Our model-aircraft dealers want a digital servo of the standard size to move control surfaces on sport and aerobatic aircraft.
It will be sold with its output arms and fixings, at 20,000 a year.

1. Output at 7.4 V: 1.65 N·m at stall, 545°/s unloaded, and 0.55 N·m lasting, which is 2.8 kg on a pushrod at 20 mm radius.
2. Travel: ±60° in normal use. The transmitter can command 175% of that, ±105°. The servo must know its angle at switch-on without moving.
3. Free play at the output: at most 0.5°.
4. Supply: 4.8 to 8.4 V from the receiver, about 25 W at stall on 7.4 V. Pulses at 50 to 300 Hz, or the serial bus, on one signal wire. The lead has the usual three-way servo plug at 2.54 mm pitch and stands a 20 N pull.
5. Airframe: the body enters an opening of 41 × 20.5 mm; the lead may be tilted in first. Four wood screws sit on 48 × 10 mm. At most 33 mm below the mounting face and 48 mm in overall height, without an arm.
6. Output end: the standard 25-tooth, 5.9 mm spline with an M3 screw, so that customers' own arms fit.
7. Arms supplied: pushrod radii from 9 to 19 mm, for wire up to 1.8 mm, and one arm that the user can drill where he likes.
8. Surroundings: engine vibration, oil mist, dust and damp air. No immersion.
9. Mass: at most 70 g without the loose kit.
10. Works cost: at most 40 euros with the kit.
11. We are a maker of small drives. We and our regular suppliers do sheet metal, cold heading, die casting, electronics assembly, plastic and rubber moulding, sintering, turning, extrusions, milling, gear cutting from module 0.3, metal injection moulding, heat treatment, plating, and grinding of bores from 3 mm. Catalogue parts are welcome.

**Design reasoning**

**What the pushrod asks of the shaft**

1. *Loads.* At stall, 1.65 N·m on a 20 mm arm is 82 N at the pushrod. On a hole at 8.1 mm it is 204 N. The speed, 545°/s, is 91 rpm. Lasting torque is a third of stall, so the lasting current is about a third too.

**Fitting motor and gears into a 41 × 20.5 mm opening**

2. *Motor upright.* The body is 40 × 20 mm. A motor 17 mm across and 20 mm long stands at one end, shaft up, with the gears above it and the output at the other end. Laid flat, it would save 3 mm of height but need a right-angle gear stage.

3. *Brushed coreless motor.* An iron-cored rotor cogs, which disturbs small corrections. A brushless motor needs six transistors and rotor sensing; the cost aim speaks against it. This motor runs at 21,500 rpm and gives about 11 mN·m at stall behind its lead and bridge, at 3.4 A.

4. *Four spur stages.* The ratio is 50/10 × 48/12 × 47/13 × 42/13 = 233.6. That gives 21,500 / 233.6 = 92 rpm, and 0.011 × 233.6 × 0.65 = 1.67 N·m if the gears pass on 65%. Three equal stages would need 6.2 to 1 each: at module 0.4 and 13 teeth, the last wheel would be 32 mm across in a 20 mm body.

5. *Three axes for four stages.* The first and third gears share a centre pin, 9 mm from the motor and 11 mm from the output. The second gear turns above the motor. The motor pinion ends 0.2 mm below the second wheel, so no pin seat fits between them. The deck therefore rises through that wheel as a dome, 6.6 mm across, and holds the pin inside the wheel's 7.2 mm cup.

**Teeth that survive a stall**

6. *Hardened steel where the force is.* The last mesh carries 1.65 / 0.0084 = 196 N. Its module is 0.4 and its face 3.9 mm, for an estimated root stress of 430 MPa against about 600 MPa that case-hardened 16MnCr5 lasts in reversed bending. A 2.2 mm face would reach about 760 MPa. The first mesh carries only 0.011 / 0.0015 = 7 N, so both its gears are free-cutting brass, with no heat treatment.

7. *Wheels pressed onto pinions.* A hob cannot run out between a pinion and a larger wheel 0.4 mm away. Each of the three pinions that carry a wheel is turned smaller at one end, then hobbed over its full length; the stub teeth there drive a broached wheel.

**A short shaft under a side load**

8. *One bearing inside the gear.* Two 6 × 10 × 3 mm ball bearings carry the output, 8 mm apart between centres. The lower one sits inside the gear, on a hollow boss of the deck; placed below the gear it would add about 2 mm of height. With the pushrod 7.5 mm above the upper bearing, 82 N becomes 82 × 15.5 / 8 = 159 N there.

9. *Stops.* A lug on the gear meets two blocks in the top case at ±108°. At a mean radius of 6.45 mm, stall gives 256 N on 2.3 × 2.2 mm, or 51 MPa.

**Knowing the angle at switch-on**

10. *Potentiometer under the shaft.* It is absolute and, at this cost aim, preferred to a magnet and encoder chip, although its track wears. Its track spans 270°, so the stops act 27° before either end. Its shaft passes through the deck's boss, and its split blade springs in an off-centre slot in the gear: no play, and only one way in.

**Heat, damp and gear centres**

11. *Aluminium only in the middle.* At 1.1 A the winding gives off 1.1² × 1.9 = 2.3 W. The outer wall is 1.45 mm thick where the motor comes nearest. In plastic, at 0.25 W/(m·K) over the motor's 1,070 mm², it would add 2.3 × 0.00145 / (0.25 × 0.00107) = 12 K. A fully machined metal case would work, but the cost aim favours an extruded middle and moulded ends.

12. *PBT-GF30 for deck and top case.* Nylon can grow 0.3% in damp air: 0.03 mm over the 11 mm centres, where the last mesh bears about 0.037 mm. The bottom cover locates no gear, so it is PA6-GF30.

**Electronics and lead**

13. *Board beside the motor.* The four-layer board, 18.2 × 17.2 mm, lies below the potentiometer, pressed against ledges by foam. Two wires run to the motor and three to the potentiometer; none crosses a moving joint. The firmware is planned to hold the current to 3.5 A and cut it to 1.1 A after 0.6 s of stall. A soft relief moulded onto the lead is trapped in the case wall.

**Arms and mounting**

14. *Three arms.* A ribbed disc for drilling, a six-arm and a four-arm horn, in PBT-GF30, cover radii from 8.1 to 21 mm. Rubber grommets isolate the ears, and eyelets limit how far the screws squeeze them.

**Making, at 20,000 a year**

- Middle case: 6063-T6 extrusion, sawn, milled, motor seat bored, anodised.
- Top case and deck: moulded with draft. Bearing and bush seats and the register between the two are then milled in one set-up per piece, with axes in a 0.025 mm zone.
- Cover and horns: two-plate moulds.
- Pinions and wheels: turned and hobbed; wheels broached; steel teeth case-hardened. The three steel pinions are reamed undersize and, after pressing, honed to 2.01 mm by an outside shop.
- Output gear: headed, turned, milled, hobbed, hardened and ground. Its spline is shaved by a special hollow broach, which runs out in a neck.
- Pin bushes: turned brass. Grommets: moulded NBR, for the oil mist. Eyelets: cold-formed brass.
- Bought: motor, potentiometer, bearings, needle rollers as pins, screws, plug.

**Assembly and service**

1. Press the wheels onto their pinions and have the bores honed; bond the motor pinion on its flat. Press the lower bearing into the output gear, and two bushes and the upper bearing into the top case.
2. Fit bush, potentiometer and second pin to the deck; seat it in the middle case.
3. Slide the first gear under the dome and push the centre pin through it.
4. Insert the motor from below; screw it to the deck from above.
5. Add the second gear, output gear and third gear, greased, then the top case.
6. Insert the soldered board and the relief from below.
7. Close with the cover and four 2 × 30 mm screws.

The same four screws open it. A loop in the potentiometer wires lets the board come out.

**Check against the brief**

1. Stall torque: 1.67 N·m calculated, a thin margin; to be tested. Speed: 552°/s before friction, which may take only 1.3%; to be tested. If either falls short, it takes a stronger motor, not another ratio. Lasting 0.55 N·m: **missed**, as 1.1 A gives 1.67 × 1.1 / 3.4 = 0.54 N·m; the firmware's limit must rise to 1.12 A, and the temperature there be tested.
2. Travel: met, ±105°, 3° inside the stops. Angle at switch-on: met.
3. Free play: **missed** by up to 0.05°, at an estimated 0.45° to 0.55°. The pinion bores are too small for our grinding; only reamed, to 2.02 mm, they would leave 0.55° to 0.65°. Honed to 2.01 mm, they have on average 0.010 mm less play on their pins, which takes off 0.07° at the last mesh and 0.03° at the two before it, at extra cost. They must be honed to 2.005 mm instead, which takes off the last 0.05°. As this leaves no margin, and as little as 0.002 mm on the pins, the first sets must be measured for play and binding.
4. Power: met, 7.4 × 3.4 = 25 W. Supply range and signals: to be tested with the firmware. Plug: the usual pattern, met; its 3 A rating is exceeded for 0.6 s at stall, so its warming is to be tested. Lead pull: to be tested.
5. Airframe: met; body 40 × 20 mm, holes on 48 × 10 mm, 29.6 mm below the ears (limit 33), 43 mm overall (limit 48).
6. Spline and M3 thread: met in size, with 25 teeth on 5.9 mm. The spline's tolerance has still to be set, and tried in customers' arms.
7. Arms: met, 8.1 to 21 mm, with 1.9 mm holes.
8. Vibration, oil, dust and damp: to be tested. The seams are closed but not sealed, so a lacquer for the board must be settled.
9. Mass: not yet shown. The estimate of 62 to 67 g may leave only 3 g below the limit, so a full set must be weighed.
10. Cost: not costed; quotes are needed before release. The brushed motor, potentiometer, extruded middle and moulded ends serve it.

Still open, and **missed**: a stall can exceed the bearings' static rating, by far on the innermost horn holes, where 204 × 15.5 / 8 = 395 N meets about 220 N. The boss has no room for a larger size, so boss and gear must be redrawn for one; 5 mm of height is free. Not accepted, and **missed**: protection against fire. The model has no fuse, so the board relies on its firmware against overheating, and a shorted bridge could set the aircraft alight. Before release it must get a slow fuse in its supply line, tested to open on a lasting fault but not on repeated 0.6 s stalls in flight, and to leave enough of the thin stall-torque margin. Its type, rating and place on the board have still to be worked out: at stall the circuit has 7.4 / 3.4 = 2.18 Ω, and the 1.2% between 1.67 and 1.65 N·m leaves only about 0.026 Ω for the fuse.

design.py (build123d, millimetres) builds the pieces and their assembly, and ends with product, the parts list, where each made piece names the folder of its shop programs. Its other words: bodies: what moves as one, the first standing still; joins: how the copies of a body hold; joints: a tree, each at 0 in the pose drawn; couples: gears, screws, belts and cables; cables: drawn only; order: each copy with the way it comes from, and how far; show: about six seconds of the product at work; beside: lies by the product; part_of: the larger machine; in_place: wound, tied or threaded where it sits; yearly: how many are made in a year; spec: the ratings, loads, sizes and flows of such a product; drives: what moves each axis; tools: tool points with their payload; tolerances: datums, sizes and fits that matter, by piece. Part 1 of 2:

FILE: design.py
"""The case pieces share the servo's frame: x along the body toward the cable end, z up the output axis from the base."""
import math

from build123d import *


# Body
LENGTH, WIDTH, HEIGHT = 40, 20, 36.8
CORNER_R = 1.5
COVER_H = 3
SEAM_Z = 24.8
FLANGE_T = 0.9
RIM_Z = SEAM_Z - FLANGE_T
WALL = 1.1
DRAFT = 0.5
SCREW_X, SCREW_Y = 17.8, 7.8
SCREW_D, SCREW_L = 2, 30
SCREW_PILOT, SCREW_CLEAR = 1.6, 2.3
SCREW_SEAT_Z, SCREW_RECESS_R = 1.7, 2.3

# Gear train, 233.6 to 1, hobbed to ISO 1328 grade 6: module, pinion teeth, wheel teeth, the shift of the pinion outward and the wheel inward, the wheel's tooth thinning
STAGE_1 = (0.3, 10, 50, 0.4, 0.07)
STAGE_2 = (0.3, 12, 48, 0.3, 0.04)
STAGE_3 = (0.3, 13, 47, 0.5, 0.02)
STAGE_4 = (0.4, 13, 42, 0.3, 0.01)
THINNING = 0.01  # of the pinions' teeth; teeth, pins and bearings together leave 0.45 to 0.55 degree of play at the output
OUTPUT_X = 10
CENTRE_X = OUTPUT_X - STAGE_4[0] * (STAGE_4[1] + STAGE_4[2]) / 2
MOTOR_X = CENTRE_X - STAGE_1[0] * (STAGE_1[1] + STAGE_1[2]) / 2
PIN_D, CENTRE_PIN_L, SECOND_PIN_L = 2, 13.8, 8.8  # needle rollers, greased
GEAR_BORE = 2.01  # too small to grind: reamed undersize before hardening, and honed once the wheel is pressed on
BUSH_D, BUSH_L, BUSH_BORE, BUSH_FLANGE_D, BUSH_FLANGE_T = 4, 1.6, PIN_D, 4.8, 0.3  # knurled under the flange; the pins are a push fit
PRESS, BUSH_PRESS, PIN_PRESS = 0.015, 0.04, 0.02  # interference on the diameter; stub teeth carry the wheels' torque
BOND_GAP = 0.02  # retaining compound keeps the motor pinion on, and the flat drives it
FIRST_FACE, SECOND_FACE, THIRD_FACE, OUTPUT_FACE = 1, 1.2, 2.2, 3.9
SECOND_PINION_L, MOTOR_PINION_L, THRUST_HUB = 4, 2.5, 0.1  # the third pinion stands proud of its wheel, and alone meets the bush
FIRST_SEAT_D, SECOND_SEAT_D, THIRD_SEAT_D = 3.7, 4.1, 5.4  # the pinions' teeth, turned down to stubs that drive the wheels
SOCKET_CLEAR, SOCKET_MOUTH = 0.1, 0.1  # a wheel's socket clears the roots of those stubs, and is countersunk past their tips
CUP_D, CUP_BORE, CUP_WEB = 9.2, 7.2, 1.2
GEAR_GAP, END_PLAY = 0.4, 0.15

# Levels above the base
DECK_T = 2
DECK_Z = SEAM_Z - DECK_T
REBATE_Z = DECK_Z - 0.1  # the deck seats on its flange alone; the centre pin stands here
FIRST_Z = SEAM_Z + BUSH_FLANGE_T
SECOND_Z = FIRST_Z + FIRST_FACE + GEAR_GAP
THIRD_Z = SECOND_Z + SECOND_FACE + GEAR_GAP
THIRD_WHEEL_Z = THIRD_Z + OUTPUT_FACE + GEAR_GAP
TRAIN_TOP_Z = THIRD_WHEEL_Z + THIRD_FACE + THRUST_HUB
DOME_TOP_Z = TRAIN_TOP_Z - SECOND_PINION_L
MOTOR_PINION_Z = SECOND_Z - GEAR_GAP / 2 - MOTOR_PINION_L
TOP_SEAT_Z = TRAIN_TOP_Z + END_PLAY + BUSH_FLANGE_T
TOP_SEAT_END_Z = TOP_SEAT_Z + BUSH_L + 0.15
SECOND_PIN_Z = REBATE_Z + CENTRE_PIN_L - SECOND_PIN_L
FIRST_PINION_L, THIRD_PINION_L, CUP_H = THIRD_Z - FIRST_Z, TRAIN_TOP_Z - THIRD_Z, THIRD_WHEEL_Z - GEAR_GAP - SECOND_Z

# Output gear and its bearings
BEARING_BORE, BEARING_D, BEARING_W = 6, 10, 3  # MR106ZZ
BEARING_RELIEF_D, HUB_D, SKIRT_D, SKIRT_H = 8.6, 6.8, 11.6, 1
JOURNAL_D = BEARING_BORE - 0.015  # the upper inner ring slips on, so that no press goes through the balls
DECK_JOURNAL_D = BEARING_BORE - 0.005  # the lower one is a push fit on the deck's plastic boss
LOWER_SEAT_D, UPPER_SEAT_D = BEARING_D - 0.01, BEARING_D - 0.03  # the outer rings are pressed into steel and plastic, which takes up a third of their MC4 clearance
OUTPUT_Z = THIRD_Z - SKIRT_H
JOURNAL_END_Z = OUTPUT_Z + BEARING_W - 0.1  # of the deck's boss, inside the lower bearing
UPPER_BEARING_Z = 35.1
SPLINE_TOP_Z, SPLINE_L = 43, 3.6
SPLINE_D, SPLINE_ROOT_D, SPLINE_TEETH = 5.9, 5.3, 25  # the 25T servo spline
NECK_D, NECK_L = 5.2, 1.1  # the broach runs out here, inside the boss
HORN_THREAD, HORN_TAP_DRILL, HORN_THREAD_L, HORN_DRILL_L = 3, 2.5, 7.4, 8.6  # M3
KEY_W, KEY_L, KEY_DEPTH, KEY_Y, KEY_LEAD_IN = 2, 4.2, 2.2, 0.3, 0.3  # the potentiometer's blade lies off centre, and enters its slot one way only
STOP_LUG_W, STOP_LUG_R, STOP_LUG_H, STOP_LUG_BLEND = 2.4, 7.6, 2.6, 2.6  # in one piece with the gear
TRAVEL = 105  # 175% of the normal 60 degrees to each side
STOP_ANGLE, STOP_BLOCK_T, STOP_BLOCK_GAP = 108, 3.8, 0.4

# Top case
EAR_SPAN, EAR_W, EAR_Z, EAR_T = 55, 18.6, 29.6, 2.6
MOUNT_X, MOUNT_Y, MOUNT_D, MOUNT_SLOT = 24, 5, 4.7, 2.8  # the standard servo's 48 x 10 pattern
SHOULDER_DROP, SLOPE_L, BEVEL_L, EDGE_R = 2, 16, 2.2, 0.6
RIDGE_Z, RIDGE_R, PLATFORM_D, RIDGE_TAPER = 37.7, 4.6, 15.6, 20
BOSS_Z, BOSS_TOP_D, BOSS_FOOT_D, SHAFT_HOLE = 39.2, 10.6, 13.2, 6.4
ROOM_R = 9  # the gear room's round ends
REGISTER_R, REGISTER_H, REGISTER_PLAY, LIP_H = 9.1, 1.3, 0.04, 1.1  # the deck's lips set the top case

# Middle case and deck
MOTOR_D, MOTOR_L, MOTOR_SHAFT, MOTOR_FLAT, MOTOR_NOSE_D = 17, 20, 1.5, 1.35, 5
MOTOR_SEAT_D, MOTOR_LEAD_IN = MOTOR_D + 0.1, 0.3  # heat-sink grease fills the gap
MOTOR_SCREW_Y, MOTOR_SCREW_D, MOTOR_SCREW_L, MOTOR_THREAD_L = 5.5, 1.6, 4, 2.8  # M1.6
MOTOR_TAG_Y, MOTOR_TAG_H = 5, 1.3
TUBE_WALL, RIM_WALL, PORT_BOSS_R, PORT_SLIT = 1.2, 0.8, 2.3, 1.4
LEDGE_X, LEDGE_W = 3, 1.2
REBATE_R = WIDTH / 2 - RIM_WALL
DECK_PLAY, NOSE_PLAY, NOSE_H, DECK_LEAD_IN = 0.15, 0.03, 0.9, 0.3
DECK_GATE_X, DECK_GATE_D = 2.8, 1.4
DOME_D, DOME_ROOM_D, DOME_WINDOW = 6.6, 4.2, 1.1
DECK_FOOT_D, DECK_FOOT_BLEND = 15, 0.3  # the flared foot leads the lower bearing's load into the deck
POT_D, POT_H, POT_PILOT_D, POT_SHAFT_D = 9.5, 4.2, 5, 3
POT_SCREW_Y, POT_SCREW_D, POT_SCREW_L, POT_BOSS_H, POT_EAR_T = 6.75, 1.7, 4, 3, 0.5
POT_PEG_X, POT_PEG_D = 3.8, 1.2  # the peg clocks the track
POT_BLADE_SPRING, POT_SPLIT_L = 0.05, 8  # the blade is wider than the widest key slot, and split deep enough to spring into the narrowest
POT_TAG_X, POT_TAG_PITCH, POT_TAG_L = 3.2, 2, 1.8

# Board, pad and lead
BOARD_X, BOARD_Z, BOARD_L, BOARD_W, BOARD_T, BOARD_PLAY = 9.5, 8.5, 18.2, 17.2, 1, 0.3
LEAD_HOLES = [(4.8, y) for y in (2.2, 0, -2.2)]  # signal, supply, ground
MOTOR_HOLES = [(-7.8, y) for y in (3.6, -3.6)]
POT_HOLES = [(7.6, y) for y in (1.7, 0, -1.7)]  # 3.3 V, wiper, ground
LEAD_HOLE_D, MOTOR_HOLE_D, POT_HOLE_D = 1, 0.8, 0.6
PAD_X, PAD_L, PAD_W, PAD_T, PAD_R, PAD_SQUEEZE = 11.8, 3, 12, 3, 0.5, 0.8
PAD_Z = BOARD_Z - PAD_T + PAD_SQUEEZE
WIRE_D = 1.2
MOTOR_WIRE_D, POT_WIRE_D, POT_LOOP_X, POT_LOOP_Y, POT_LOOP_R = 0.9, 0.6, 6, 1.4, 2.6
LEAD_Z, RELIEF_L, RELIEF_W, RELIEF_H = 4.3, 6.5, 5.4, 2.8
RELIEF_FLANGE_W, RELIEF_FLANGE_H, RELIEF_FLANGE_T, RELIEF_SQUEEZE = 7.4, 4.4, 1.3, 0.15
PLUG_L, PLUG_W, PLUG_T, PLUG_PITCH, CONTACT_W = 14.5, 7.8, 2.6, 2.54, 1.6  # J-type servo plug
TIE_L, TIE_T = 4.2, 0.4

# Horns
HORN_T, HORN_HUB_D, HORN_HUB_H, HORN_RING_H = 2.4, 9.6, 3.4, 0.5
HORN_SEAT_D, HORN_FLOOR, HORN_SCREW_HOLE, LINK_HOLE, LINK_PITCH = 6.4, 1.4, 3.4, 1.9, 3.3
HORN_CLEAR = 0.05  # at the spline's tips and roots; the flanks meet size on size
DISC_D, DISC_HOLE_R, DISC_HOLES, DISC_RIBS, DISC_RIB_PITCH, RIB_W, RIB_H = 48.4, 21, 8, 6, 2.6, 0.7, 0.2
DISC_EJECTORS, EJECTOR_R, EJECTOR_D, EJECTOR_DEPTH = 4, 12.6, 6.5, 0.15  # the ejector pins' seats, on the hub's side
STAR_R, STAR_TIP_R, STAR_NOTCH_R, STAR_HOLE_R = 17.3, 2.4, 7.5, 14.8
CROSS_R, CROSS_TIP_R, CROSS_NOTCH_R, CROSS_HOLE_R = 21.3, 2.8, 6.9, 18

# Mounting kit
GROMMET_L, GROMMET_W, GROMMET_LIP, GROMMET_HOLE = 19.6, 6.6, 1.7, 3.1
EYELET_D, EYELET_L, EYELET_FLANGE_D, EYELET_T, EYELET_BEND_R = 3.3, 5.5, 5.8, 0.3, 0.4
MOUNT_SCREW_D, MOUNT_SCREW_L, MOUNT_SCREW_CORE, MOUNT_SCREW_PITCH = 2.6, 11, 1.9, 1.25
HORN_SCREW_L = 8

KIT_X, DISC_Y, STAR_Y, CROSS_Y, DISC_TURN, CROSS_TURN = 152.3, 104.5, 50.8, 1.6, 12.5, 46
GROMMET_X, GROMMET_Y, GROMMET_STEP = 62.8, 103.8, 29.5
EYELET_X, EYELET_Y, MOUNT_SCREW_X, MOUNT_SCREW_Y, KIT_STEP = -19.3, 116.5, -18.2, 82.7, 14.6
HORN_SCREW_AT = (77.6, 59.5)
TIE_AT, PLUG_AT, HANK_TURN = (61.4, 1.7), (80.8, 6.6), 11

ON_BASE = (Align.CENTER, Align.CENTER, Align.MIN)
HANGING = (Align.CENTER, Align.CENTER, Align.MAX)


def level(z):
    return Plane.XY.offset(z)


def turned(points):
    """The half section of a round piece, from (radius, z) corners."""
    with BuildSketch(Plane.XZ) as section:
        Polygon(*points, align=None)
    return section.sketch


def tip_d(module, teeth, shift):
    return module * (teeth + 2 + 2 * shift)


def root_d(module, teeth, shift):
    return module * (teeth - 2.5 + 2 * shift)


def pinion_of(stage):
    return stage[0], stage[1], stage[3]


def wheel_of(stage):
    return stage[0], stage[2], -stage[3]


def toothed(module, teeth, shift, z=0, tip=None, root=None, thinning=THINNING):
    """A 20 degree involute outline at height z, with a tooth on +x."""
    alpha = math.radians(20)
    pitch_r = module * teeth / 2
    base_r, tip_r, root_r = pitch_r * math.cos(alpha), (tip or tip_d(module, teeth, shift)) / 2, (root or root_d(module, teeth, shift)) / 2
    thickness = module * (math.pi / 2 + 2 * shift * math.tan(alpha)) - thinning

    def flank(r, side, tooth):
        roll = math.acos(min(base_r / r, 1))
        half = thickness / (2 * pitch_r) + math.tan(alpha) - alpha - math.tan(roll) + roll
        turn = 2 * math.pi * tooth / teeth + side * half
        return r * math.cos(turn), r * math.sin(turn)

    foot_r = max(base_r, root_r)
    middle_r = (foot_r + tip_r) / 2
    with BuildSketch(level(z)) as outline:
        edges = []
        for k in range(teeth):
            for side in (-1, 1):
                edges.append(Edge.make_three_point_arc(*(flank(r, side, k) for r in (foot_r, middle_r, tip_r))))
                if foot_r > root_r:
                    edges.append(Edge.make_line(flank(root_r, side, k), flank(foot_r, side, k)))
            edges.append(Edge.make_three_point_arc(flank(tip_r, -1, k), flank(tip_r, 0, k), flank(tip_r, 1, k)))
            edges.append(Edge.make_three_point_arc(flank(root_r, 1, k), flank(root_r, 0, k + 0.5), flank(root_r, -1, k + 1)))
        face = Face(Wire(edges))
        add(face if face.normal_at().Z > 0 else -face)
    return outline.sketch


def wheel_outline(stage, z=0):
    return toothed(*wheel_of(stage), z, thinning=stage[4])


def socket(stage, seat_d, z=0):
    """The broached hole of a wheel: it grips the tips of the pinion's stub teeth, and clears their roots."""
    return toothed(*pinion_of(stage), z, tip=seat_d - PRESS, root=root_d(*pinion_of(stage)) + SOCKET_CLEAR)


def socket_mouth(seat_d, z):
    """The half section of the countersink that leads the stubs in."""
    r = (seat_d + SOCKET_MOUTH) / 2
    return turned([(0, z), (r, z), (0, z - r)])


def spline(z=0, clear=0.0):
    """The straight-sided serration of the output shaft; a horn's has the same flanks, and clears tips and roots."""
    along = 0.3 * 2 * clear / (SPLINE_D - SPLINE_ROOT_D)
    tooth = ((along - 0.4, SPLINE_ROOT_D), (along - 0.1, SPLINE_D), (0.1 - along, SPLINE_D), (0.4 - along, SPLINE_ROOT_D))
    corners = [(2 * math.pi * (k + share) / SPLINE_TEETH, d / 2 + clear) for k in range(SPLINE_TEETH) for share, d in tooth]
    with BuildSketch(level(z)) as outline:
        Polygon(*[(r * math.cos(turn), r * math.sin(turn)) for turn, r in corners], align=None)
    return outline.sketch


def screw_places():
    return GridLocations(2 * SCREW_X, 2 * SCREW_Y, 2, 2)


def screw_corners(radius, z):
    """Four corner areas that reach radius past the screws."""
    with BuildSketch(level(z)) as corners:
        with GridLocations(2 * (SCREW_X - radius) + 10, 2 * (SCREW_Y - radius) + 10, 2, 2):
            RectangleRounded(10, 10, radius)
    return corners.sketch


def roofline(inset):
    """What lies above the top case's shoulders, seen from the side; inset lowers it to the ceiling."""
    end, top, slope, bevel = LENGTH / 2, HEIGHT - inset, SHOULDER_DROP / SLOPE_L, SHOULDER_DROP / BEVEL_L
    knee = end - BEVEL_L - inset / 2
    with BuildSketch(Plane.XZ) as above:
        Polygon((-end - 1, top - SHOULDER_DROP - slope), (SLOPE_L - end, top), (knee, top), (end + 1, top - (end + 1 - knee) * bevel),
                (end + 1, BOSS_Z), (-end - 1, BOSS_Z), align=None)
    return above.sketch


def make_gear_room(stock):
    """The hollow of the top case."""
    seat_z, seat_top = TOP_SEAT_Z, UPPER_BEARING_Z + BEARING_W
    with BuildPart() as room:
        with BuildSketch(level(SEAM_Z)):
            SlotCenterToCenter(2 * OUTPUT_X, 2 * ROOM_R)
        extrude(amount=HEIGHT - SEAM_Z, taper=DRAFT)
        extrude(roofline(WALL), amount=WIDTH, both=True, mode=Mode.SUBTRACT)
        with BuildSketch(level(EAR_Z)):  # cored out under the ridge
            with Locations(((MOTOR_X + CENTRE_X) / 2, 0)):
                SlotCenterToCenter(CENTRE_X - MOTOR_X, 2 * RIDGE_R - 0.6)
        extrude(amount=RIDGE_Z - 1.6 - EAR_Z, taper=1)
        with BuildSketch(level(seat_z)):  # bosses for the bushes and the bearing
            with Locations((MOTOR_X, 0), (CENTRE_X, 0)):
                Circle(BUSH_D / 2 + 1)
            with Locations((OUTPUT_X, 0)):
                Circle(BEARING_D / 2 + WALL)
        extrude(amount=RIDGE_Z - seat_z, mode=Mode.SUBTRACT)
        if stock:
            with Locations((MOTOR_X, 0, seat_z), (CENTRE_X, 0, seat_z)):
                Cylinder(BUSH_D / 2 + 1, stock, align=HANGING, mode=Mode.SUBTRACT)
        else:
            with BuildSketch(level(SEAM_Z)):  # register for the deck's lips
                SlotCenterToCenter(2 * OUTPUT_X, 2 * REGISTER_R)
            extrude(amount=REGISTER_H)
        block_z = THIRD_Z + OUTPUT_FACE + STOP_BLOCK_GAP
        with BuildSketch(level(block_z)):  # two blocks, tied to wall and roof, stop the output gear's lug
            for side in (1, -1):
                with Locations(Pos(OUTPUT_X, 0) * Rot(0, 0, side * STOP_ANGLE) * Pos(BEARING_D / 2 + 0.3, side * (STOP_LUG_W + STOP_BLOCK_T) / 2)):
                    Rectangle(ROOM_R / 2 + 1, STOP_BLOCK_T, align=(Align.MIN, Align.CENTER))
            with Locations((CENTRE_X, 0)):
                Circle(tip_d(*wheel_of(STAGE_3)) / 2 + GEAR_GAP, mode=Mode.SUBTRACT)
        extrude(amount=HEIGHT - block_z, mode=Mode.SUBTRACT)
        with Locations((MOTOR_X, 0, seat_z - stock), (CENTRE_X, 0, seat_z - stock)):
            Cylinder((BUSH_D - BUSH_PRESS) / 2 - stock, TOP_SEAT_END_Z - seat_z + stock, align=ON_BASE)
        with Locations((OUTPUT_X, 0, seat_z)):
            Cone(UPPER_SEAT_D / 2 + 0.25, UPPER_SEAT_D / 2 - 0.35, 0.6, align=ON_BASE)
            Cylinder(UPPER_SEAT_D / 2 - stock, seat_top - stock - seat_z, align=ON_BASE)
            Cylinder(BEARING_RELIEF_D / 2, seat_top + 0.25 - seat_z, align=ON_BASE)
    return room.part


def make_top_case(stock=0.0):
    """stock: what the moulding leaves on the three seats, which are sized in one set-up with the register."""
    flare = math.tan(math.radians(RIDGE_TAPER)) * (RIDGE_Z - EAR_Z - EAR_T - 2)
    with BuildPart() as case:
        with BuildSketch(level(EAR_Z)) as plan:
            RectangleRounded(LENGTH, WIDTH, CORNER_R)
        extrude(plan.sketch, amount=BOSS_Z - 1 - EAR_Z, taper=DRAFT)
        extrude(plan.sketch, amount=EAR_Z - SEAM_Z, dir=(0, 0, -1), taper=DRAFT)
        extrude(roofline(0), amount=WIDTH, both=True, mode=Mode.SUBTRACT)
        shoulders = [e for e in case.edges() if e.bounding_box().min.Z > HEIGHT - SHOULDER_DROP - 0.1]
        fillet([e for e in shoulders if abs(e.center().Y) > 1 or abs(e.center().X) > LENGTH / 2 - 1], EDGE_R)
        with BuildSketch(level(EAR_Z + EAR_T + 2)):  # ridge over the gear pins
            with Locations(((MOTOR_X + OUTPUT_X) / 2, 0)):
                SlotCenterToCenter(OUTPUT_X - MOTOR_X, 2 * (RIDGE_R + flare))
        extrude(amount=RIDGE_Z - EAR_Z - EAR_T - 2, taper=RIDGE_TAPER)
        with Locations((OUTPUT_X, 0, RIDGE_Z)):
            Cone(PLATFORM_D / 2 + 0.5, PLATFORM_D / 2, 2, align=HANGING)
        fillet(case.edges().group_by(Axis.Z)[-1], 0.3)
        with Locations((OUTPUT_X, 0, RIDGE_Z)):
            Cone(BOSS_FOOT_D / 2, BOSS_TOP_D / 2, BOSS_Z - RIDGE_Z, align=ON_BASE)
        fillet(case.edges().group_by(Axis.Z)[-1], 0.5)
        with BuildSketch(level(EAR_Z)):  # ears with open holes
            RectangleRounded(EAR_SPAN, EAR_W, CORNER_R)
            with GridLocations(2 * MOUNT_X, 2 * MOUNT_Y, 2, 2):
                Circle(MOUNT_D / 2, mode=Mode.SUBTRACT)
            with GridLocations(EAR_SPAN, 2 * MOUNT_Y, 2, 2):
                Rectangle(EAR_SPAN - 2 * MOUNT_X, MOUNT_SLOT, mode=Mode.SUBTRACT)
        extrude(amount=EAR_T)
        add(make_gear_room(stock), mode=Mode.SUBTRACT)
        with Locations((OUTPUT_X, 0, HEIGHT)):
            Cylinder(SHAFT_HOLE / 2, BOSS_Z - HEIGHT, align=ON_BASE, mode=Mode.SUBTRACT)
        with BuildSketch(level(SEAM_Z)):
            with screw_places():
                Circle(SCREW_PILOT / 2)
        extrude(amount=SCREW_SEAT_Z + SCREW_L + 0.9 - SEAM_Z, taper=DRAFT, mode=Mode.SUBTRACT)
    return case.part


def middle_profile(motor_bore):
    """The extruded section: a seat for the motor, a room for the electronics, four open screw ports and two ledges."""
    end, side = LENGTH / 2 - TUBE_WALL, WIDTH / 2 - TUBE_WALL
    with BuildSketch() as room:
        with Locations((MOTOR_X + 4, 0)):
            Rectangle(end - MOTOR_X - 4, 2 * side, align=(Align.MIN, Align.CENTER))
        with Locations((MOTOR_X, 0)):
            Circle(MOTOR_D / 2 + TUBE_WALL, mode=Mode.SUBTRACT)
        with Locations((SCREW_X, SCREW_Y), (SCREW_X, -SCREW_Y)):
            Circle(PORT_BOSS_R, mode=Mode.SUBTRACT)
        fillet(room.vertices(), 0.8)
        with Locations((LEDGE_X, side), (LEDGE_X, -side)):
            SlotOverall(2 * LEDGE_W, LEDGE_W, rotation=90, mode=Mode.SUBTRACT)
    with BuildSketch() as profile:
        RectangleRounded(LENGTH, WIDTH, CORNER_R)
        add(room.sketch, mode=Mode.SUBTRACT)
        with Locations((MOTOR_X, 0)):
            Circle(motor_bore / 2, mode=Mode.SUBTRACT)
        with screw_places():
            Circle(SCREW_CLEAR / 2, mode=Mode.SUBTRACT)
        for x in (1, -1):
            for y in (1, -1):
                with Locations(Pos(x * SCREW_X, y * SCREW_Y) * Rot(0, 0, math.degrees(math.atan2(-y, -x)))):
                    Rectangle(PORT_BOSS_R + 1, PORT_SLIT, align=(Align.MIN, Align.CENTER), mode=Mode.SUBTRACT)
    return profile.sketch


def make_middle_case():
    with BuildPart() as case:
        extrude(middle_profile(MOTOR_SEAT_D).moved(Pos(0, 0, COVER_H)), amount=RIM_Z - COVER_H)
        chamfer(case.faces().sort_by(Axis.Z)[-1].outer_wire().edges() + case.faces().sort_by(Axis.Z)[0].outer_wire().edges(), 0.2)
        with Locations((MOTOR_X, 0, COVER_H)):  # lead-in for the motor
            Cone(MOTOR_SEAT_D / 2 + MOTOR_LEAD_IN, MOTOR_SEAT_D / 2 - MOTOR_LEAD_IN, 2 * MOTOR_LEAD_IN, align=ON_BASE, mode=Mode.SUBTRACT)
        with BuildSketch(level(REBATE_Z)):  # rebate for the deck's spigot; the corners stay high round the screws
            SlotCenterToCenter(2 * OUTPUT_X, 2 * REBATE_R)
        extrude(amount=DECK_T, mode=Mode.SUBTRACT)
        with BuildSketch(level(COVER_H)):  # ledges and screw ports, cut back to seat the board
            with Locations((BOARD_X, 0)):
                RectangleRounded(BOARD_L + 2 * BOARD_PLAY, BOARD_W + 2 * BOARD_PLAY, CORNER_R)
        extrude(amount=BOARD_Z + BOARD_T - COVER_H, mode=Mode.SUBTRACT)
        with Locations((LENGTH / 2, 0, LEAD_Z + RELIEF_H / 2 - RELIEF_SQUEEZE)):  # notch for the strain relief
            Box(4 * WALL, RELIEF_W - 2 * RELIEF_SQUEEZE, RELIEF_H, align=HANGING, mode=Mode.SUBTRACT)
    return case.part


def make_dome_window():
    """The room under the deck's dome: round for the motor pinion, and open on one side for the first wheel."""
    with BuildPart() as window:
        with Locations((MOTOR_X, 0, DECK_Z)):
            Cone(DOME_D / 2 + 0.3, DOME_D / 2 + 0.05, SECOND_Z - DECK_Z, align=ON_BASE)
        split(bisect_by=Plane((MOTOR_X + DOME_WINDOW, 0, SECOND_Z), z_dir=(1, 0, -0.02)))
        with Locations((MOTOR_X, 0, DECK_Z)):
            Cone(DOME_ROOM_D / 2 + 0.06, DOME_ROOM_D / 2, SECOND_Z - DECK_Z, align=ON_BASE)
    return window.part


def make_gear_deck(stock=0.0):
    """stock: what the moulding leaves on the lips, the dome and the three seats, which are sized in one set-up."""
    journal_r, lip_r, dome_top, flat_r = DECK_JOURNAL_D / 2 + stock, REGISTER_R - REGISTER_PLAY / 2 + stock, DOME_TOP_Z + stock, BEARING_BORE / 2 + 0.15
    with BuildPart() as deck:
        with BuildSketch(level(DECK_Z)):  # spigot
            SlotCenterToCenter(2 * OUTPUT_X, 2 * REBATE_R - DECK_PLAY)
        extrude(amount=RIM_Z - DECK_Z)
        chamfer(deck.edges().group_by(Axis.Z)[0], DECK_LEAD_IN)
        with BuildSketch(level(RIM_Z)):  # the flange closes the seam, and bears the top case at the screws
            RectangleRounded(LENGTH, WIDTH, CORNER_R)
            with screw_places():
                Circle(SCREW_CLEAR / 2, mode=Mode.SUBTRACT)
        extrude(amount=FLANGE_T)
        with Locations((CENTRE_X, 0, DECK_Z)):
            Cylinder((BUSH_D - BUSH_PRESS) / 2 - stock, DECK_T, align=ON_BASE, mode=Mode.SUBTRACT)
        with Locations((MOTOR_X, MOTOR_SCREW_Y, DECK_Z), (MOTOR_X, -MOTOR_SCREW_Y, DECK_Z)):
            Cylinder(MOTOR_SCREW_D / 2 + 0.15, DECK_T, align=ON_BASE, mode=Mode.SUBTRACT)
        with BuildSketch(level(SEAM_Z)):  # two lips centre the top case; the first wheel slides in between them
            SlotCenterToCenter(2 * OUTPUT_X, 2 * lip_r)
            SlotCenterToCenter(2 * OUTPUT_X, 2 * ROOM_R - 2, mode=Mode.SUBTRACT)
            Rectangle(2 * OUTPUT_X, WIDTH, mode=Mode.SUBTRACT)
        extrude(amount=LIP_H)
        chamfer([e for e in deck.edges().group_by(Axis.Z)[-1].filter_by(GeomType.CIRCLE) if e.radius > ROOM_R - 0.5], DECK_LEAD_IN + stock)
        with Locations((MOTOR_X, 0, SEAM_Z)):  # dome over the motor pinion, with the seat of the second pin
            Cylinder(DOME_D / 2, SECOND_Z - SEAM_Z, align=ON_BASE)
        with Locations((MOTOR_X, 0, SECOND_Z)):
            Cone(DOME_D / 2, DOME_D / 2 - 0.7, DOME_TOP_Z - SECOND_Z, align=ON_BASE)
        if stock:
            with Locations((MOTOR_X, 0, DOME_TOP_Z)):
                Cylinder(DOME_D / 2 - 0.7, stock, align=ON_BASE)
        add(make_dome_window(), mode=Mode.SUBTRACT)
        with Locations((MOTOR_X, 0, dome_top)):
            Cylinder((PIN_D - PIN_PRESS) / 2 - stock, dome_top - SECOND_PIN_Z - stock, align=HANGING, mode=Mode.SUBTRACT)
            Cone(PIN_D / 2 - 0.3, PIN_D / 2 + 0.2 + stock, 0.5 + stock, align=HANGING, mode=Mode.SUBTRACT)
        with Locations((OUTPUT_X, 0, SEAM_Z)):  # hollow boss for the lower bearing, on a flared foot
            Cone(DECK_FOOT_D / 2, HUB_D / 2 + 0.4, OUTPUT_Z - 0.3 - SEAM_Z, align=ON_BASE)
            Cylinder(HUB_D / 2, OUTPUT_Z + stock - SEAM_Z, align=ON_BASE)
        with BuildSketch(Plane.XZ):  # flatted beside the first wheel, and blended into the deck there
            with Locations((OUTPUT_X - flat_r, SEAM_Z)):
                RectangleRounded(DECK_FOOT_D / 2, JOURNAL_END_Z - SEAM_Z, DECK_FOOT_BLEND, align=(Align.MAX, Align.MIN))
        extrude(amount=DECK_FOOT_D / 2, both=True, mode=Mode.SUBTRACT)
        with Locations((OUTPUT_X, 0, OUTPUT_Z)):
            Cylinder(journal_r, JOURNAL_END_Z - OUTPUT_Z, align=ON_BASE)
        chamfer([e for e in deck.edges() if abs(e.center().Z - JOURNAL_END_Z) < 0.01], DECK_LEAD_IN + stock)
        with Locations((OUTPUT_X, 0, DECK_Z)):
            Cone(POT_SHAFT_D / 2 + 0.3, POT_SHAFT_D / 2 + 0.2, JOURNAL_END_Z - DECK_Z, align=ON_BASE, mode=Mode.SUBTRACT)
            Cylinder(POT_PILOT_D / 2 + 0.05, 0.9, align=ON_BASE, mode=Mode.SUBTRACT)
        with Locations((OUTPUT_X + POT_PEG_X, 0, DECK_Z)):
            Cylinder(POT_PEG_D / 2 + 0.1, 0.9, align=ON_BASE, mode=Mode.SUBTRACT)
        with Locations((MOTOR_X, 0, DECK_Z)):
            Cylinder((MOTOR_NOSE_D + NOSE_PLAY) / 2, NOSE_H + 0.2, align=ON_BASE, mode=Mode.SUBTRACT)
            Cone(MOTOR_NOSE_D / 2 + DECK_LEAD_IN, MOTOR_NOSE_D / 2, DECK_LEAD_IN, align=ON_BASE, mode=Mode.SUBTRACT)
        with Locations(*[(OUTPUT_X, side * POT_SCREW_Y, DECK_Z - POT_BOSS_H) for side in (1, -1)]):
            Cone(1.75, 1.8, POT_BOSS_H, align=ON_BASE)
            Cone(0.4 * POT_SCREW_D, 0.4 * POT_SCREW_D - 0.04, POT_SCREW_L + 0.2, align=ON_BASE, mode=Mode.SUBTRACT)
        with Locations((DECK_GATE_X, 0, DECK_Z)):  # the gate's stub hangs in the free room beside the motor
            Cone(DECK_GATE_D / 2, DECK_GATE_D / 2 + 0.2, POT_BOSS_H, align=HANGING)
    return deck.part


def make_bottom_cover():
    tongue_y = BOARD_W / 2 + BOARD_PLAY - 0.05
    with BuildPart() as cover:
        with BuildSketch(level(COVER_H)):
            RectangleRounded(LENGTH, WIDTH, CORNER_R)
        extrude(amount=COVER_H, dir=(0, 0, -1), taper=1)
        fillet(cover.edges().group_by(Axis.Z)[0], 0.4)
        extrude(screw_corners(SCREW_RECESS_R, 0), amount=SCREW_SEAT_Z, mode=Mode.SUBTRACT)
        with BuildSketch(level(WALL)):
            Rectangle(LENGTH - 2 * WALL, WIDTH - 2 * WALL)
            add(screw_corners(SCREW_RECESS_R + 0.9, 0), mode=Mode.SUBTRACT)
        extrude(amount=COVER_H, mode=Mode.SUBTRACT)
        with Locations((MOTOR_X, 0, DECK_Z - MOTOR_L - 0.2)):  # steps under the motor's rim
            Cylinder(MOTOR_D / 2 + 0.2, 1, align=ON_BASE, mode=Mode.SUBTRACT)
        with BuildSketch(level(WALL)):  # two tongues centre the cover in the middle case
            with Locations(*[(BOARD_X - 1.5, side * (tongue_y - 0.45)) for side in (1, -1)]):
                Rectangle(12, 0.9)
        extrude(amount=COVER_H + 1 - WALL)
        chamfer([e for e in cover.edges().group_by(Axis.Z)[-1] if abs(abs(e.center().Y) - tongue_y) < 0.01], 0.3)
        with BuildSketch(level(WALL)):
            with Locations(*[(BOARD_X - 1.5, side * tongue_y) for side in (1, -1)]):
                Rectangle(12, 0.6)
        extrude(amount=COVER_H - WALL)
        with BuildSketch(level(WALL)):  # ribbed stand for the board pad
            with Locations((PAD_X, 0)):
                Rectangle(1, PAD_W)
                with GridLocations(0, (PAD_W - 1) / 4, 1, 5):
                    Rectangle(PAD_L, 1)
        extrude(amount=PAD_Z - WALL, taper=DRAFT)
        with screw_places():
            Cylinder(SCREW_CLEAR / 2, COVER_H, align=ON_BASE, mode=Mode.SUBTRACT)
    return cover.part


def chamfered(hole, r, length, edge):
    """The half section of a sleeve whose edges are broken."""
    mouth = hole and hole + edge
    return [(hole, edge), (mouth, 0), (r - edge, 0), (r, edge), (r, length - edge), (r - edge, length), (mouth, length), (hole, length - edge)]


def pinion_section(stage, length, seat_d, seat_l):
    """A pinion's blank, with the seat for its wheel from z = 0."""
    r, seat, hole = tip_d(*pinion_of(stage)) / 2, seat_d / 2, GEAR_BORE / 2
    return [(hole, 0.1), (hole + 0.1, 0), (seat - 0.15, 0), (seat, 0.15), (seat, seat_l), (r, seat_l), (r, length - 0.15), (r - 0.15, length), (hole + 0.1, length), (hole, length - 0.1)]


FIRST_PINION = pinion_section(STAGE_2, FIRST_PINION_L, FIRST_SEAT_D, FIRST_FACE)
SECOND_PINION = pinion_section(STAGE_3, SECOND_PINION_L, SECOND_SEAT_D, SECOND_Z + CUP_H - DOME_TOP_Z)
THIRD_PINION = pinion_section(STAGE_4, THIRD_PINION_L, THIRD_SEAT_D, THIRD_FACE + THRUST_HUB)
MOTOR_PINION = chamfered(0, tip_d(*pinion_of(STAGE_1)) / 2, MOTOR_PINION_L, 0.15)[1:-1]


def bush_section():
    """From the end that goes in to the flange."""
    hole, r, flange, length = BUSH_BORE / 2, BUSH_D / 2, BUSH_FLANGE_D / 2, BUSH_L + BUSH_FLANGE_T
    return [(hole, 0.2), (hole + 0.2, 0), (r - 0.3, 0), (r, 0.3), (r, BUSH_L), (flange, BUSH_L), (flange, length - 0.1), (flange - 0.1, length), (hole + 0.2, length), (hole, length - 0.2)]


def make_pinion(stage, section):
    with BuildPart() as pinion:
        revolve(turned(section), Axis.Z)
        extrude(toothed(*pinion_of(stage), -1, tip=tip_d(*pinion_of(stage)) + 0.04), amount=10, mode=Mode.INTERSECT)
    return pinion.part


def make_first_pinion():
    return make_pinion(STAGE_2, FIRST_PINION)


def make_second_pinion():
    return make_pinion(STAGE_3, SECOND_PINION)


def make_third_pinion():
    return make_pinion(STAGE_4, THIRD_PINION)


def flatted(d, across, z=0):
    with BuildSketch(level(z)) as section:
        Circle(d / 2)
        with Locations((across - d / 2, 0)):
            Rectangle(d, d, align=(Align.MIN, Align.CENTER), mode=Mode.SUBTRACT)
    return section.sketch


def motor_pinion_hole():
    return flatted(MOTOR_SHAFT + BOND_GAP, MOTOR_FLAT + BOND_GAP)


def make_motor_pinion():
    with BuildPart() as pinion:
        add(make_pinion(STAGE_1, MOTOR_PINION))
        extrude(motor_pinion_hole(), amount=MOTOR_PINION_L, mode=Mode.SUBTRACT)
    return pinion.part


def make_first_wheel():
    with BuildPart() as wheel:
        extrude(wheel_outline(STAGE_1), amount=FIRST_FACE)
        extrude(socket(STAGE_2, FIRST_SEAT_D), amount=FIRST_FACE, mode=Mode.SUBTRACT)
        revolve(socket_mouth(FIRST_SEAT_D, FIRST_FACE), Axis.Z, mode=Mode.SUBTRACT)
    return wheel.part


def make_second_wheel():
    with BuildPart() as wheel:
        extrude(wheel_outline(STAGE_2), amount=SECOND_FACE)
        Cylinder(CUP_D / 2, CUP_H, align=ON_BASE)
        chamfer(wheel.edges().group_by(Axis.Z)[-1], 0.3)
        Cylinder(CUP_BORE / 2, CUP_H - CUP_WEB, align=ON_BASE, mode=Mode.SUBTRACT)
        extrude(socket(STAGE_3, SECOND_SEAT_D), amount=CUP_H, mode=Mode.SUBTRACT)
        revolve(socket_mouth(SECOND_SEAT_D, CUP_H), Axis.Z, mode=Mode.SUBTRACT)
    return wheel.part


def make_third_wheel():
    with BuildPart() as wheel:
        extrude(wheel_outline(STAGE_3), amount=THIRD_FACE)
        extrude(socket(STAGE_4, THIRD_SEAT_D), amount=THIRD_FACE, mode=Mode.SUBTRACT)
        revolve(socket_mouth(THIRD_SEAT_D, THIRD_FACE), Axis.Z, mode=Mode.SUBTRACT)
    return wheel.part


# The output gear's levels, from its skirt
GEAR_TOP = SKIRT_H + OUTPUT_FACE
SHOULDER_TOP = UPPER_BEARING_Z - END_PLAY - OUTPUT_Z
JOURNAL_TOP = UPPER_BEARING_Z + BEARING_W - OUTPUT_Z
SHAFT_TOP = SPLINE_TOP_Z - OUTPUT_Z
RECESS_TOP = BEARING_W + 0.3


def make_output_gear():
    seat_r, drill_r, spline_z = LOWER_SEAT_D / 2, HORN_TAP_DRILL / 2, SHAFT_TOP - SPLINE_L
    with BuildPart() as gear:
        revolve(turned([(0, 0), (SKIRT_D / 2, 0), (SKIRT_D / 2, GEAR_TOP), (HUB_D / 2, GEAR_TOP), (HUB_D / 2, SHOULDER_TOP), (JOURNAL_D / 2, SHOULDER_TOP),
                        (JOURNAL_D / 2, JOURNAL_TOP), (SPLINE_D / 2, spline_z - NECK_L), (NECK_D / 2, spline_z - NECK_L), (NECK_D / 2, spline_z), (0, spline_z)]), Axis.Z)
        extrude(wheel_outline(STAGE_4, SKIRT_H), amount=OUTPUT_FACE)
        with BuildSketch(level(GEAR_TOP)) as lug:  # the stop lug, blended into the hub
            Rectangle(2 * STOP_LUG_R, STOP_LUG_W, align=(Align.MIN, Align.CENTER))
            Circle(STOP_LUG_R, mode=Mode.INTERSECT)
            Circle(HUB_D / 2)
            fillet([v for v in lug.vertices() if 0 < v.X < HUB_D / 2 and abs(v.Y) > 1], STOP_LUG_BLEND)
        extrude(amount=STOP_LUG_H)
        extrude(spline(spline_z), amount=SPLINE_L)
        revolve(turned([(SPLINE_D / 2 - 0.3, SHAFT_TOP), (SPLINE_D / 2 + 0.1, SHAFT_TOP - 0.4), (SPLINE_D / 2 + 0.1, SHAFT_TOP)]), Axis.Z, mode=Mode.SUBTRACT)
        revolve(turned([(0, 0), (seat_r + 0.2, 0), (seat_r, 0.3), (seat_r, BEARING_W), (BEARING_RELIEF_D / 2, BEARING_W), (BEARING_RELIEF_D / 2, RECESS_TOP), (0, RECESS_TOP)]),
                Axis.Z, mode=Mode.SUBTRACT)
        revolve(turned([(0, SHAFT_TOP), (HORN_THREAD / 2 + 0.15, SHAFT_TOP), (HORN_THREAD / 2, SHAFT_TOP - 0.15), (HORN_THREAD / 2, SHAFT_TOP - HORN_THREAD_L), (drill_r, SHAFT_TOP - HORN_THREAD_L),
                        (drill_r, SHAFT_TOP - HORN_DRILL_L), (0, SHAFT_TOP - HORN_DRILL_L - drill_r * math.tan(math.radians(20)))]), Axis.Z, mode=Mode.SUBTRACT)
        with BuildSketch(level(RECESS_TOP)):
            with Locations((0, KEY_Y)):
                SlotOverall(KEY_L, KEY_W)
        extrude(amount=KEY_DEPTH, mode=Mode.SUBTRACT)
        chamfer([e for e in gear.edges() if (e @ 0 - Vector(0, KEY_Y, RECESS_TOP)).length < KEY_L / 2 and abs(e.center().Z - RECESS_TOP) < 0.01], KEY_LEAD_IN)
    return gear.part


def make_pin_bush():
    with BuildPart() as bush:
        revolve(turned(bush_section()), Axis.Z)
    return bush.part


def make_ground_pin(d, length):
    with BuildPart() as pin:
        Cylinder(d / 2, length, align=ON_BASE)
        chamfer(pin.edges().filter_by(GeomType.CIRCLE), 0.12)
    return pin.part


def make_centre_pin():
    return make_ground_pin(PIN_D, CENTRE_PIN_L)


def make_second_pin():
    return make_ground_pin(PIN_D, SECOND_PIN_L)


def make_bearing_inner_ring():
    with BuildPart() as ring:
        Cylinder(3.6, BEARING_W, align=ON_BASE)
        Cylinder(BEARING_BORE / 2, BEARING_W, align=ON_BASE, mode=Mode.SUBTRACT)
    return ring.part


def make_bearing_outer_ring():
    with BuildPart() as ring:
        Cylinder(BEARING_D / 2, BEARING_W, align=ON_BASE)
        chamfer(ring.edges().filter_by(GeomType.CIRCLE), 0.1)
        Cylinder(3.62, BEARING_W, align=ON_BASE, mode=Mode.SUBTRACT)
        with Locations((0, 0, 0), (0, 0, BEARING_W)):  # the shields lie below the faces
            Cylinder(4.45, 0.4, mode=Mode.SUBTRACT)
    return ring.part


def make_motor_can():
    """Steel can with its fixed magnet and brush cap; the front face lies on z = 0."""
    r, hole = MOTOR_D / 2, MOTOR_SHAFT / 2 + 0.02
    with BuildPart() as can:
        revolve(turned([(hole, NOSE_H), (MOTOR_NOSE_D / 2, NOSE_H), (MOTOR_NOSE_D / 2, 0), (r - 0.7, 0), (r, -0.7), (r, -MOTOR_L), (0, -MOTOR_L), (0, 2 - MOTOR_L),
                        (r - 1, 2 - MOTOR_L), (r - 1, -1.2), (r - 2.1, -1.2), (r - 2.1, 4.4 - MOTOR_L), (hole, 4.4 - MOTOR_L)]), Axis.Z)
        with Locations((0, 0, -MOTOR_L)):
            Cylinder(2.2, 0.6, align=HANGING)
            with Locations((0, MOTOR_TAG_Y), (0, -MOTOR_TAG_Y)):
                Box(1.6, 1.6, MOTOR_TAG_H, align=HANGING)
        with PolarLocations(MOTOR_SCREW_Y, 2, 90):
            Cylinder(MOTOR_SCREW_D / 2, MOTOR_THREAD_L, align=HANGING, mode=Mode.SUBTRACT)
    return can.part


def make_motor_rotor():
    """Shaft with the self-supporting cup winding."""
    r, shaft, top = MOTOR_D / 2, MOTOR_SHAFT / 2, MOTOR_PINION_Z + MOTOR_PINION_L - DECK_Z
    with BuildPart() as rotor:
        revolve(turned([(0, top - MOTOR_PINION_L), (shaft, top - MOTOR_PINION_L), (shaft, 4.2 - MOTOR_L), (r - 1.9, 4.2 - MOTOR_L), (r - 1.9, -1.8), (r - 1.2, -1.8),
                        (r - 1.2, 3 - MOTOR_L), (shaft, 3 - MOTOR_L), (shaft, 2.05 - MOTOR_L), (0, 2.05 - MOTOR_L)]), Axis.Z)
        extrude(flatted(MOTOR_SHAFT, MOTOR_FLAT, top - MOTOR_PINION_L), amount=MOTOR_PINION_L)
        chamfer(rotor.edges().group_by(Axis.Z)[-1], 0.1)
    return rotor.part


def make_potentiometer_body():
    """The deck's underside lies on z = 0."""
    with BuildPart() as body:
        with Locations((0, 0, -0.2)):
            Cylinder(POT_D / 2, POT_H, align=HANGING)
            Cylinder(POT_PILOT_D / 2, 0.9, align=ON_BASE)
        with Locations((POT_PEG_X, 0, -0.2)):
            Cylinder(POT_PEG_D / 2, 0.9, align=ON_BASE)
        with BuildSketch(level(-POT_BOSS_H)):
            SlotCenterToCenter(2 * POT_SCREW_Y, 3.5, rotation=90)
            with Locations((0, POT_SCREW_Y), (0, -POT_SCREW_Y)):
                Circle(POT_SCREW_D / 2 + 0.15, mode=Mode.SUBTRACT)
        extrude(amount=-POT_EAR_T)
        with Locations((POT_TAG_X, 0, -0.2 - POT_H)):
            with GridLocations(0, POT_TAG_PITCH, 1, 3):
                Box(0.4, 1, POT_TAG_L, align=HANGING)
        with Locations((0, 0, -3)):
            Cylinder(POT_SHAFT_D / 2 + 0.02, 4, align=ON_BASE, mode=Mode.SUBTRACT)
    return body.part


def make_potentiometer_shaft():
    blade_z = OUTPUT_Z + RECESS_TOP - 0.3 - DECK_Z
    with BuildPart() as shaft:
        with Locations((0, 0, -2.98)):
            Cylinder(POT_SHAFT_D / 2, 2.98 + blade_z + KEY_DEPTH, align=ON_BASE)
        chamfer(shaft.edges().group_by(Axis.Z)[-1], 0.3)
        with Locations(*[(0, KEY_Y + side * ((KEY_W + POT_BLADE_SPRING) / 2 + 0.5), blade_z) for side in (1, -1)]):
            Box(POT_SHAFT_D, 1, KEY_DEPTH, align=ON_BASE, mode=Mode.SUBTRACT)
        with Locations((0, KEY_Y, blade_z + KEY_DEPTH)):  # the split blade springs in the gear's slot, free of play
            Box(POT_SHAFT_D, 0.7, POT_SPLIT_L, align=HANGING, mode=Mode.SUBTRACT)
        chamfer([e for e in shaft.edges().group_by(Axis.Z)[-1].filter_by(Axis.X) if e.center().Y < KEY_Y - KEY_W / 3], 0.15)
    return shaft.part


def board_outline():
    with BuildSketch() as outline:
        RectangleRounded(BOARD_L, BOARD_W, CORNER_R)
        add(screw_corners(1.5, 0).moved(Pos(-BOARD_X, 0)).faces().filter_by(lambda f: f.center().X > 0), mode=Mode.SUBTRACT)
    return outline.sketch


def make_control_board():
    with BuildPart() as board:
        extrude(board_outline(), amount=BOARD_T)
        for places, d in ((LEAD_HOLES, LEAD_HOLE_D), (MOTOR_HOLES, MOTOR_HOLE_D), (POT_HOLES, POT_HOLE_D)):
            with Locations(*places):
                Cylinder(d / 2, BOARD_T, align=ON_BASE, mode=Mode.SUBTRACT)
    return board.part


def make_board_pad():
    with BuildPart() as pad:
        with BuildSketch():
            RectangleRounded(PAD_L, PAD_W, PAD_R)
        extrude(amount=PAD_T)
    return pad.part


def lead_section():
    """Three wires joined by webs."""
    with BuildSketch(Plane.YZ) as section:
        with GridLocations(WIRE_D, 0, 3, 1):
            Circle(WIRE_D / 2)
        Rectangle(2 * WIRE_D, 0.6 * WIRE_D)
    return section.sketch


def make_strain_relief():
    """Moulded onto the lead and fused to its insulation, so that the inner flange takes a pull. The lead runs along x; the case's outer face lies on x = 0."""
    with BuildPart() as relief:
        with BuildSketch(Plane.YZ.offset(-WALL)):
            RectangleRounded(RELIEF_W, RELIEF_H, 0.3)
        extrude(amount=WALL + RELIEF_FLANGE_T)
        with BuildSketch(Plane.YZ.offset(RELIEF_FLANGE_T)):
            RectangleRounded(RELIEF_W + 0.4, RELIEF_H + 0.3, 0.8)
        with BuildSketch(Plane.YZ.offset(RELIEF_L)):
            RectangleRounded(RELIEF_W - 0.2, RELIEF_H - 0.1, 0.8)
        loft()
        with BuildSketch(Plane.YZ):
            RectangleRounded(RELIEF_FLANGE_W, RELIEF_FLANGE_H, 0.8)
        extrude(amount=RELIEF_FLANGE_T, taper=12)
        with BuildSketch(Plane.YZ.offset(-WALL)):
            RectangleRounded(RELIEF_FLANGE_W, RELIEF_FLANGE_H, 0.8)
        extrude(amount=-1)
        extrude(lead_section(), amount=RELIEF_L, both=True, mode=Mode.SUBTRACT)
    return relief.part


def make_plug_housing():
    """The wires enter at x = 0; the polarising rib lies beside the signal contact."""
    with BuildPart() as plug:
        Box(PLUG_L, PLUG_W, PLUG_T, align=(Align.MIN, Align.CENTER, Align.CENTER))
        chamfer(plug.edges().filter_by(Axis.Z).group_by(Axis.X)[-1], 0.3)
        with BuildSketch(level(PLUG_T / 2)):
            Polygon((5.2, PLUG_W / 2 - 1), (PLUG_L - 0.4, PLUG_W / 2 - 1), (PLUG_L - 0.4, PLUG_W / 2), (PLUG_L - 1.4, PLUG_W / 2 + 1), (6.2, PLUG_W / 2 + 1), (5.2, PLUG_W / 2), align=None)
        extrude(amount=-0.8)
        with Locations((0, PLUG_W / 2, 0)):
            Box(1.2, 1.3, PLUG_T, align=(Align.MIN, Align.MIN, Align.CENTER))
        for k in (-1, 0, 1):
            with Locations((0, k * PLUG_PITCH, 0)):
                Box(PLUG_L - 1, CONTACT_W, CONTACT_W, align=(Align.MIN, Align.CENTER, Align.CENTER), mode=Mode.SUBTRACT)
                Box(PLUG_L, 0.9, 0.9, align=(Align.MIN, Align.CENTER, Align.CENTER), mode=Mode.SUBTRACT)
            with Locations((8.3, k * PLUG_PITCH, 0)):  # window and latch
                Box(2.2, CONTACT_W, PLUG_T, align=ON_BASE, mode=Mode.SUBTRACT)
                with Locations((-2, 0.65, 0), (-2, -0.65, 0)):
                    Box(1.8, 0.3, PLUG_T, align=ON_BASE, mode=Mode.SUBTRACT)
    return plug.part


def make_plug_contact():
    with BuildPart() as contact:
        with Locations((2, 0, 0)):
            Box(PLUG_L - 3, CONTACT_W, CONTACT_W, align=(Align.MIN, Align.CENTER, Align.CENTER))
            Box(PLUG_L - 3, 0.7, 0.7, align=(Align.MIN, Align.CENTER, Align.CENTER), mode=Mode.SUBTRACT)
        with BuildSketch(Plane.YZ.offset(2)):  # crimp barrel
            Circle(WIRE_D / 2)
        extrude(amount=3, mode=Mode.SUBTRACT)
        with Locations((8.3, 0, CONTACT_W / 2)):  # the lance that the latch holds
            Box(2.1, CONTACT_W - 0.2, 0.35, align=ON_BASE)
    return contact.part

def make_twist_tie():
    """A flat tie round the hank, which runs along x."""
    inside = 4 * WIRE_D + 0.3
    with BuildPart() as tie:
        with BuildSketch(Plane.YZ):
            with Locations((0, inside / 2 + TIE_T)):
                RectangleRounded(inside + 2 * TIE_T, inside + 2 * TIE_T, 0.9)
                RectangleRounded(inside, inside, 0.5, mode=Mode.SUBTRACT)
        extrude(amount=TIE_L / 2, both=True)
        with Locations((0, 0, inside + 2 * TIE_T)):  # the twisted ends
            Box(1.4, 3, 0.6, rotation=(0, 0, 25))
    return tie.part


def make_horn(plan, holes, ribbed=False):
    """A horn's plate on its splined hub, which stands on z = 0."""
    top, seat_z = HORN_HUB_H + HORN_T, SPLINE_L + HORN_FLOOR - 0.1
    with BuildPart() as horn:
        extrude(plan.moved(Pos(0, 0, HORN_HUB_H)), amount=HORN_T)
        fillet(horn.edges().group_by(Axis.Z)[-1], 0.3)
        revolve(turned([(0, 0), (HORN_HUB_D / 2 - 0.4, 0), (HORN_HUB_D / 2 - 0.2, 0.3), (HORN_HUB_D / 2 - 0.1, HORN_HUB_H - 0.6), (HORN_HUB_D / 2 + 0.5, HORN_HUB_H),
                        (HORN_HUB_D / 2, top), (HORN_HUB_D / 2 - 0.3, top + HORN_RING_H), (0, top + HORN_RING_H)]), Axis.Z)
        if ribbed:  # rings and spokes mark where further holes are drilled
            for k in range(DISC_RIBS):
                r = DISC_HOLE_R - k * DISC_RIB_PITCH
                revolve(turned([(r - RIB_W / 2, top), (r + RIB_W / 2, top), (r + RIB_W / 5, top + RIB_H), (r - RIB_W / 5, top + RIB_H)]), Axis.Z)
            with BuildSketch(level(top)):
                with PolarLocations(HORN_HUB_D / 2 + 1, DISC_HOLES):
                    Rectangle(DISC_D / 2 - HORN_HUB_D / 2 - 1.6, RIB_W, align=(Align.MIN, Align.CENTER))
            extrude(amount=RIB_H + 0.05, taper=35)
        extrude(spline(0, HORN_CLEAR), amount=SPLINE_L - 0.1, mode=Mode.SUBTRACT)
        Cone(SPLINE_D / 2 + 0.3, SPLINE_D / 2 - 0.6, 0.6, align=ON_BASE, mode=Mode.SUBTRACT)
        Cylinder(HORN_SCREW_HOLE / 2, top, align=ON_BASE, mode=Mode.SUBTRACT)
        with Locations((0, 0, seat_z)):
            Cone(HORN_SEAT_D / 2 - 0.1, HORN_SEAT_D / 2, top + HORN_RING_H - seat_z, align=ON_BASE, mode=Mode.SUBTRACT)
        with Locations(*[(x, y, HORN_HUB_H) for x, y in holes]):
            Cylinder(LINK_HOLE / 2, HORN_T + 1, align=ON_BASE, mode=Mode.SUBTRACT)
    return horn.part


def arms(count, reach, tip_r, notch_r, blend):
    """Tapered arms with round tips."""
    half = math.pi / count
    along, across = notch_r * math.cos(half), notch_r * math.sin(half)
    centre = reach - tip_r
    turn = math.atan2(across, along - centre) - math.acos(tip_r / math.hypot(across, along - centre))
    x, y = centre + tip_r * math.cos(turn), tip_r * math.sin(turn)
    with BuildSketch() as arm:
        with BuildLine():
            Polyline((x, y), (along, across), (0, 0), (along, -across), (x, -y))
            ThreePointArc((x, -y), (reach, 0), (x, y))
        make_face()
    with BuildSketch() as plan:
        with PolarLocations(0, count):
            add(arm.sketch)
        fillet([v for v in plan.vertices() if abs(math.hypot(v.X, v.Y) - notch_r) < 0.01], blend)
    return plan.sketch


def link_holes(count, outer_r, each):
    return [((outer_r - j * LINK_PITCH) * math.cos(2 * math.pi * k / count), (outer_r - j * LINK_PITCH) * math.sin(2 * math.pi * k / count)) for k in range(count) for j in range(each)]


def make_disc_horn():
    with BuildSketch() as plan:
        Circle(DISC_D / 2)
    with BuildPart() as horn:
        add(make_horn(plan.sketch, link_holes(DISC_HOLES, DISC_HOLE_R, 1), ribbed=True))
        with BuildSketch(level(HORN_HUB_H)):
            with PolarLocations(EJECTOR_R, DISC_EJECTORS, 45):
                Circle(EJECTOR_D / 2)
        extrude(amount=EJECTOR_DEPTH, mode=Mode.SUBTRACT)
    return horn.part


def make_six_arm_horn():
    return make_horn(arms(6, STAR_R, STAR_TIP_R, STAR_NOTCH_R, 0.3), link_holes(6, STAR_HOLE_R, 3))


def make_four_arm_horn():
    return make_horn(arms(4, CROSS_R, CROSS_TIP_R, CROSS_NOTCH_R, 2.5), link_holes(4, CROSS_HOLE_R, 4))


def make_grommet():
    """Two lips that embrace an ear, joined by two necks that enter its open holes."""
    with BuildPart() as grommet:
        with BuildSketch(Plane.XY, level(GROMMET_LIP + EAR_T)):
            RectangleRounded(GROMMET_W, GROMMET_L, 0.7)
        extrude(amount=GROMMET_LIP)
        fillet(grommet.edges().group_by(Axis.Z)[0] + grommet.edges().group_by(Axis.Z)[-1], 0.3)
        with BuildSketch(level(GROMMET_LIP)):
            with GridLocations(0, 2 * MOUNT_Y, 1, 2):
                Circle(MOUNT_D / 2)
                Rectangle(GROMMET_W / 2, MOUNT_SLOT, align=(Align.MIN, Align.CENTER))
        extrude(amount=EAR_T)
        with GridLocations(0, 2 * MOUNT_Y, 1, 2):
            Cylinder(GROMMET_HOLE / 2, 2 * GROMMET_LIP + EAR_T, align=ON_BASE, mode=Mode.SUBTRACT)
        chamfer([e for e in grommet.edges().filter_by(GeomType.CIRCLE) if abs(e.radius - GROMMET_HOLE / 2) < 0.01], 0.2)
    return grommet.part


def make_eyelet():
    """The flange's outer face lies on z = 0."""
    r = EYELET_D / 2
    with BuildPart() as eyelet:
        with BuildSketch(Plane.XZ) as section:
            Polygon((r - EYELET_T, 0), (r - EYELET_T, -EYELET_L), (r, -EYELET_L), (r, -EYELET_T), (EYELET_FLANGE_D / 2, -EYELET_T), (EYELET_FLANGE_D / 2, 0), align=None)
            fillet(section.vertices().sort_by_distance((0, 0, 0))[0], EYELET_BEND_R + EYELET_T)
            fillet(section.vertices().sort_by_distance((r, -EYELET_T, 0))[0], EYELET_BEND_R)
        revolve(axis=Axis.Z)
    return eyelet.part


def make_pan_screw(d, length, head_d, head_h, point_l, point_d):
    """A pan head with a cross recess, bearing on z = 0."""
    with BuildPart() as screw:
        with BuildSketch(Plane.XZ):
            with BuildLine():
                Polyline((0.29 * head_d, head_h), (0, head_h), (0, -length), (point_d / 2, -length), (d / 2, point_l - length), (d / 2, 0), (head_d / 2, 0), (head_d / 2, 0.5 * head_h))
                RadiusArc((head_d / 2, 0.5 * head_h), (0.29 * head_d, head_h), -0.65 * head_h)
            make_face()
        revolve(axis=Axis.Z)
        with BuildSketch(Plane.XZ, Plane.YZ):
            Polygon((-0.27 * head_d, head_h), (-0.08 * head_d, 0.3 * head_h), (0.08 * head_d, 0.3 * head_h), (0.27 * head_d, head_h), align=None)
        extrude(amount=0.06 * head_d, both=True, mode=Mode.SUBTRACT)
    return screw.part


def make_case_screw():
    return make_pan_screw(SCREW_D, SCREW_L, 3.8, 1.66, 1.6, 0.4)


def make_potentiometer_screw():
    return make_pan_screw(POT_SCREW_D, POT_SCREW_L, 3.2, 1.41, 1.36, 0.3)


def make_motor_screw():
    return make_pan_screw(MOTOR_SCREW_D, MOTOR_SCREW_L, 3.2, 1.3, 0.19, 1.22)


def make_horn_screw():
    return make_pan_screw(HORN_THREAD, HORN_SCREW_L, 5.6, 2.4, 0.36, 2.3)
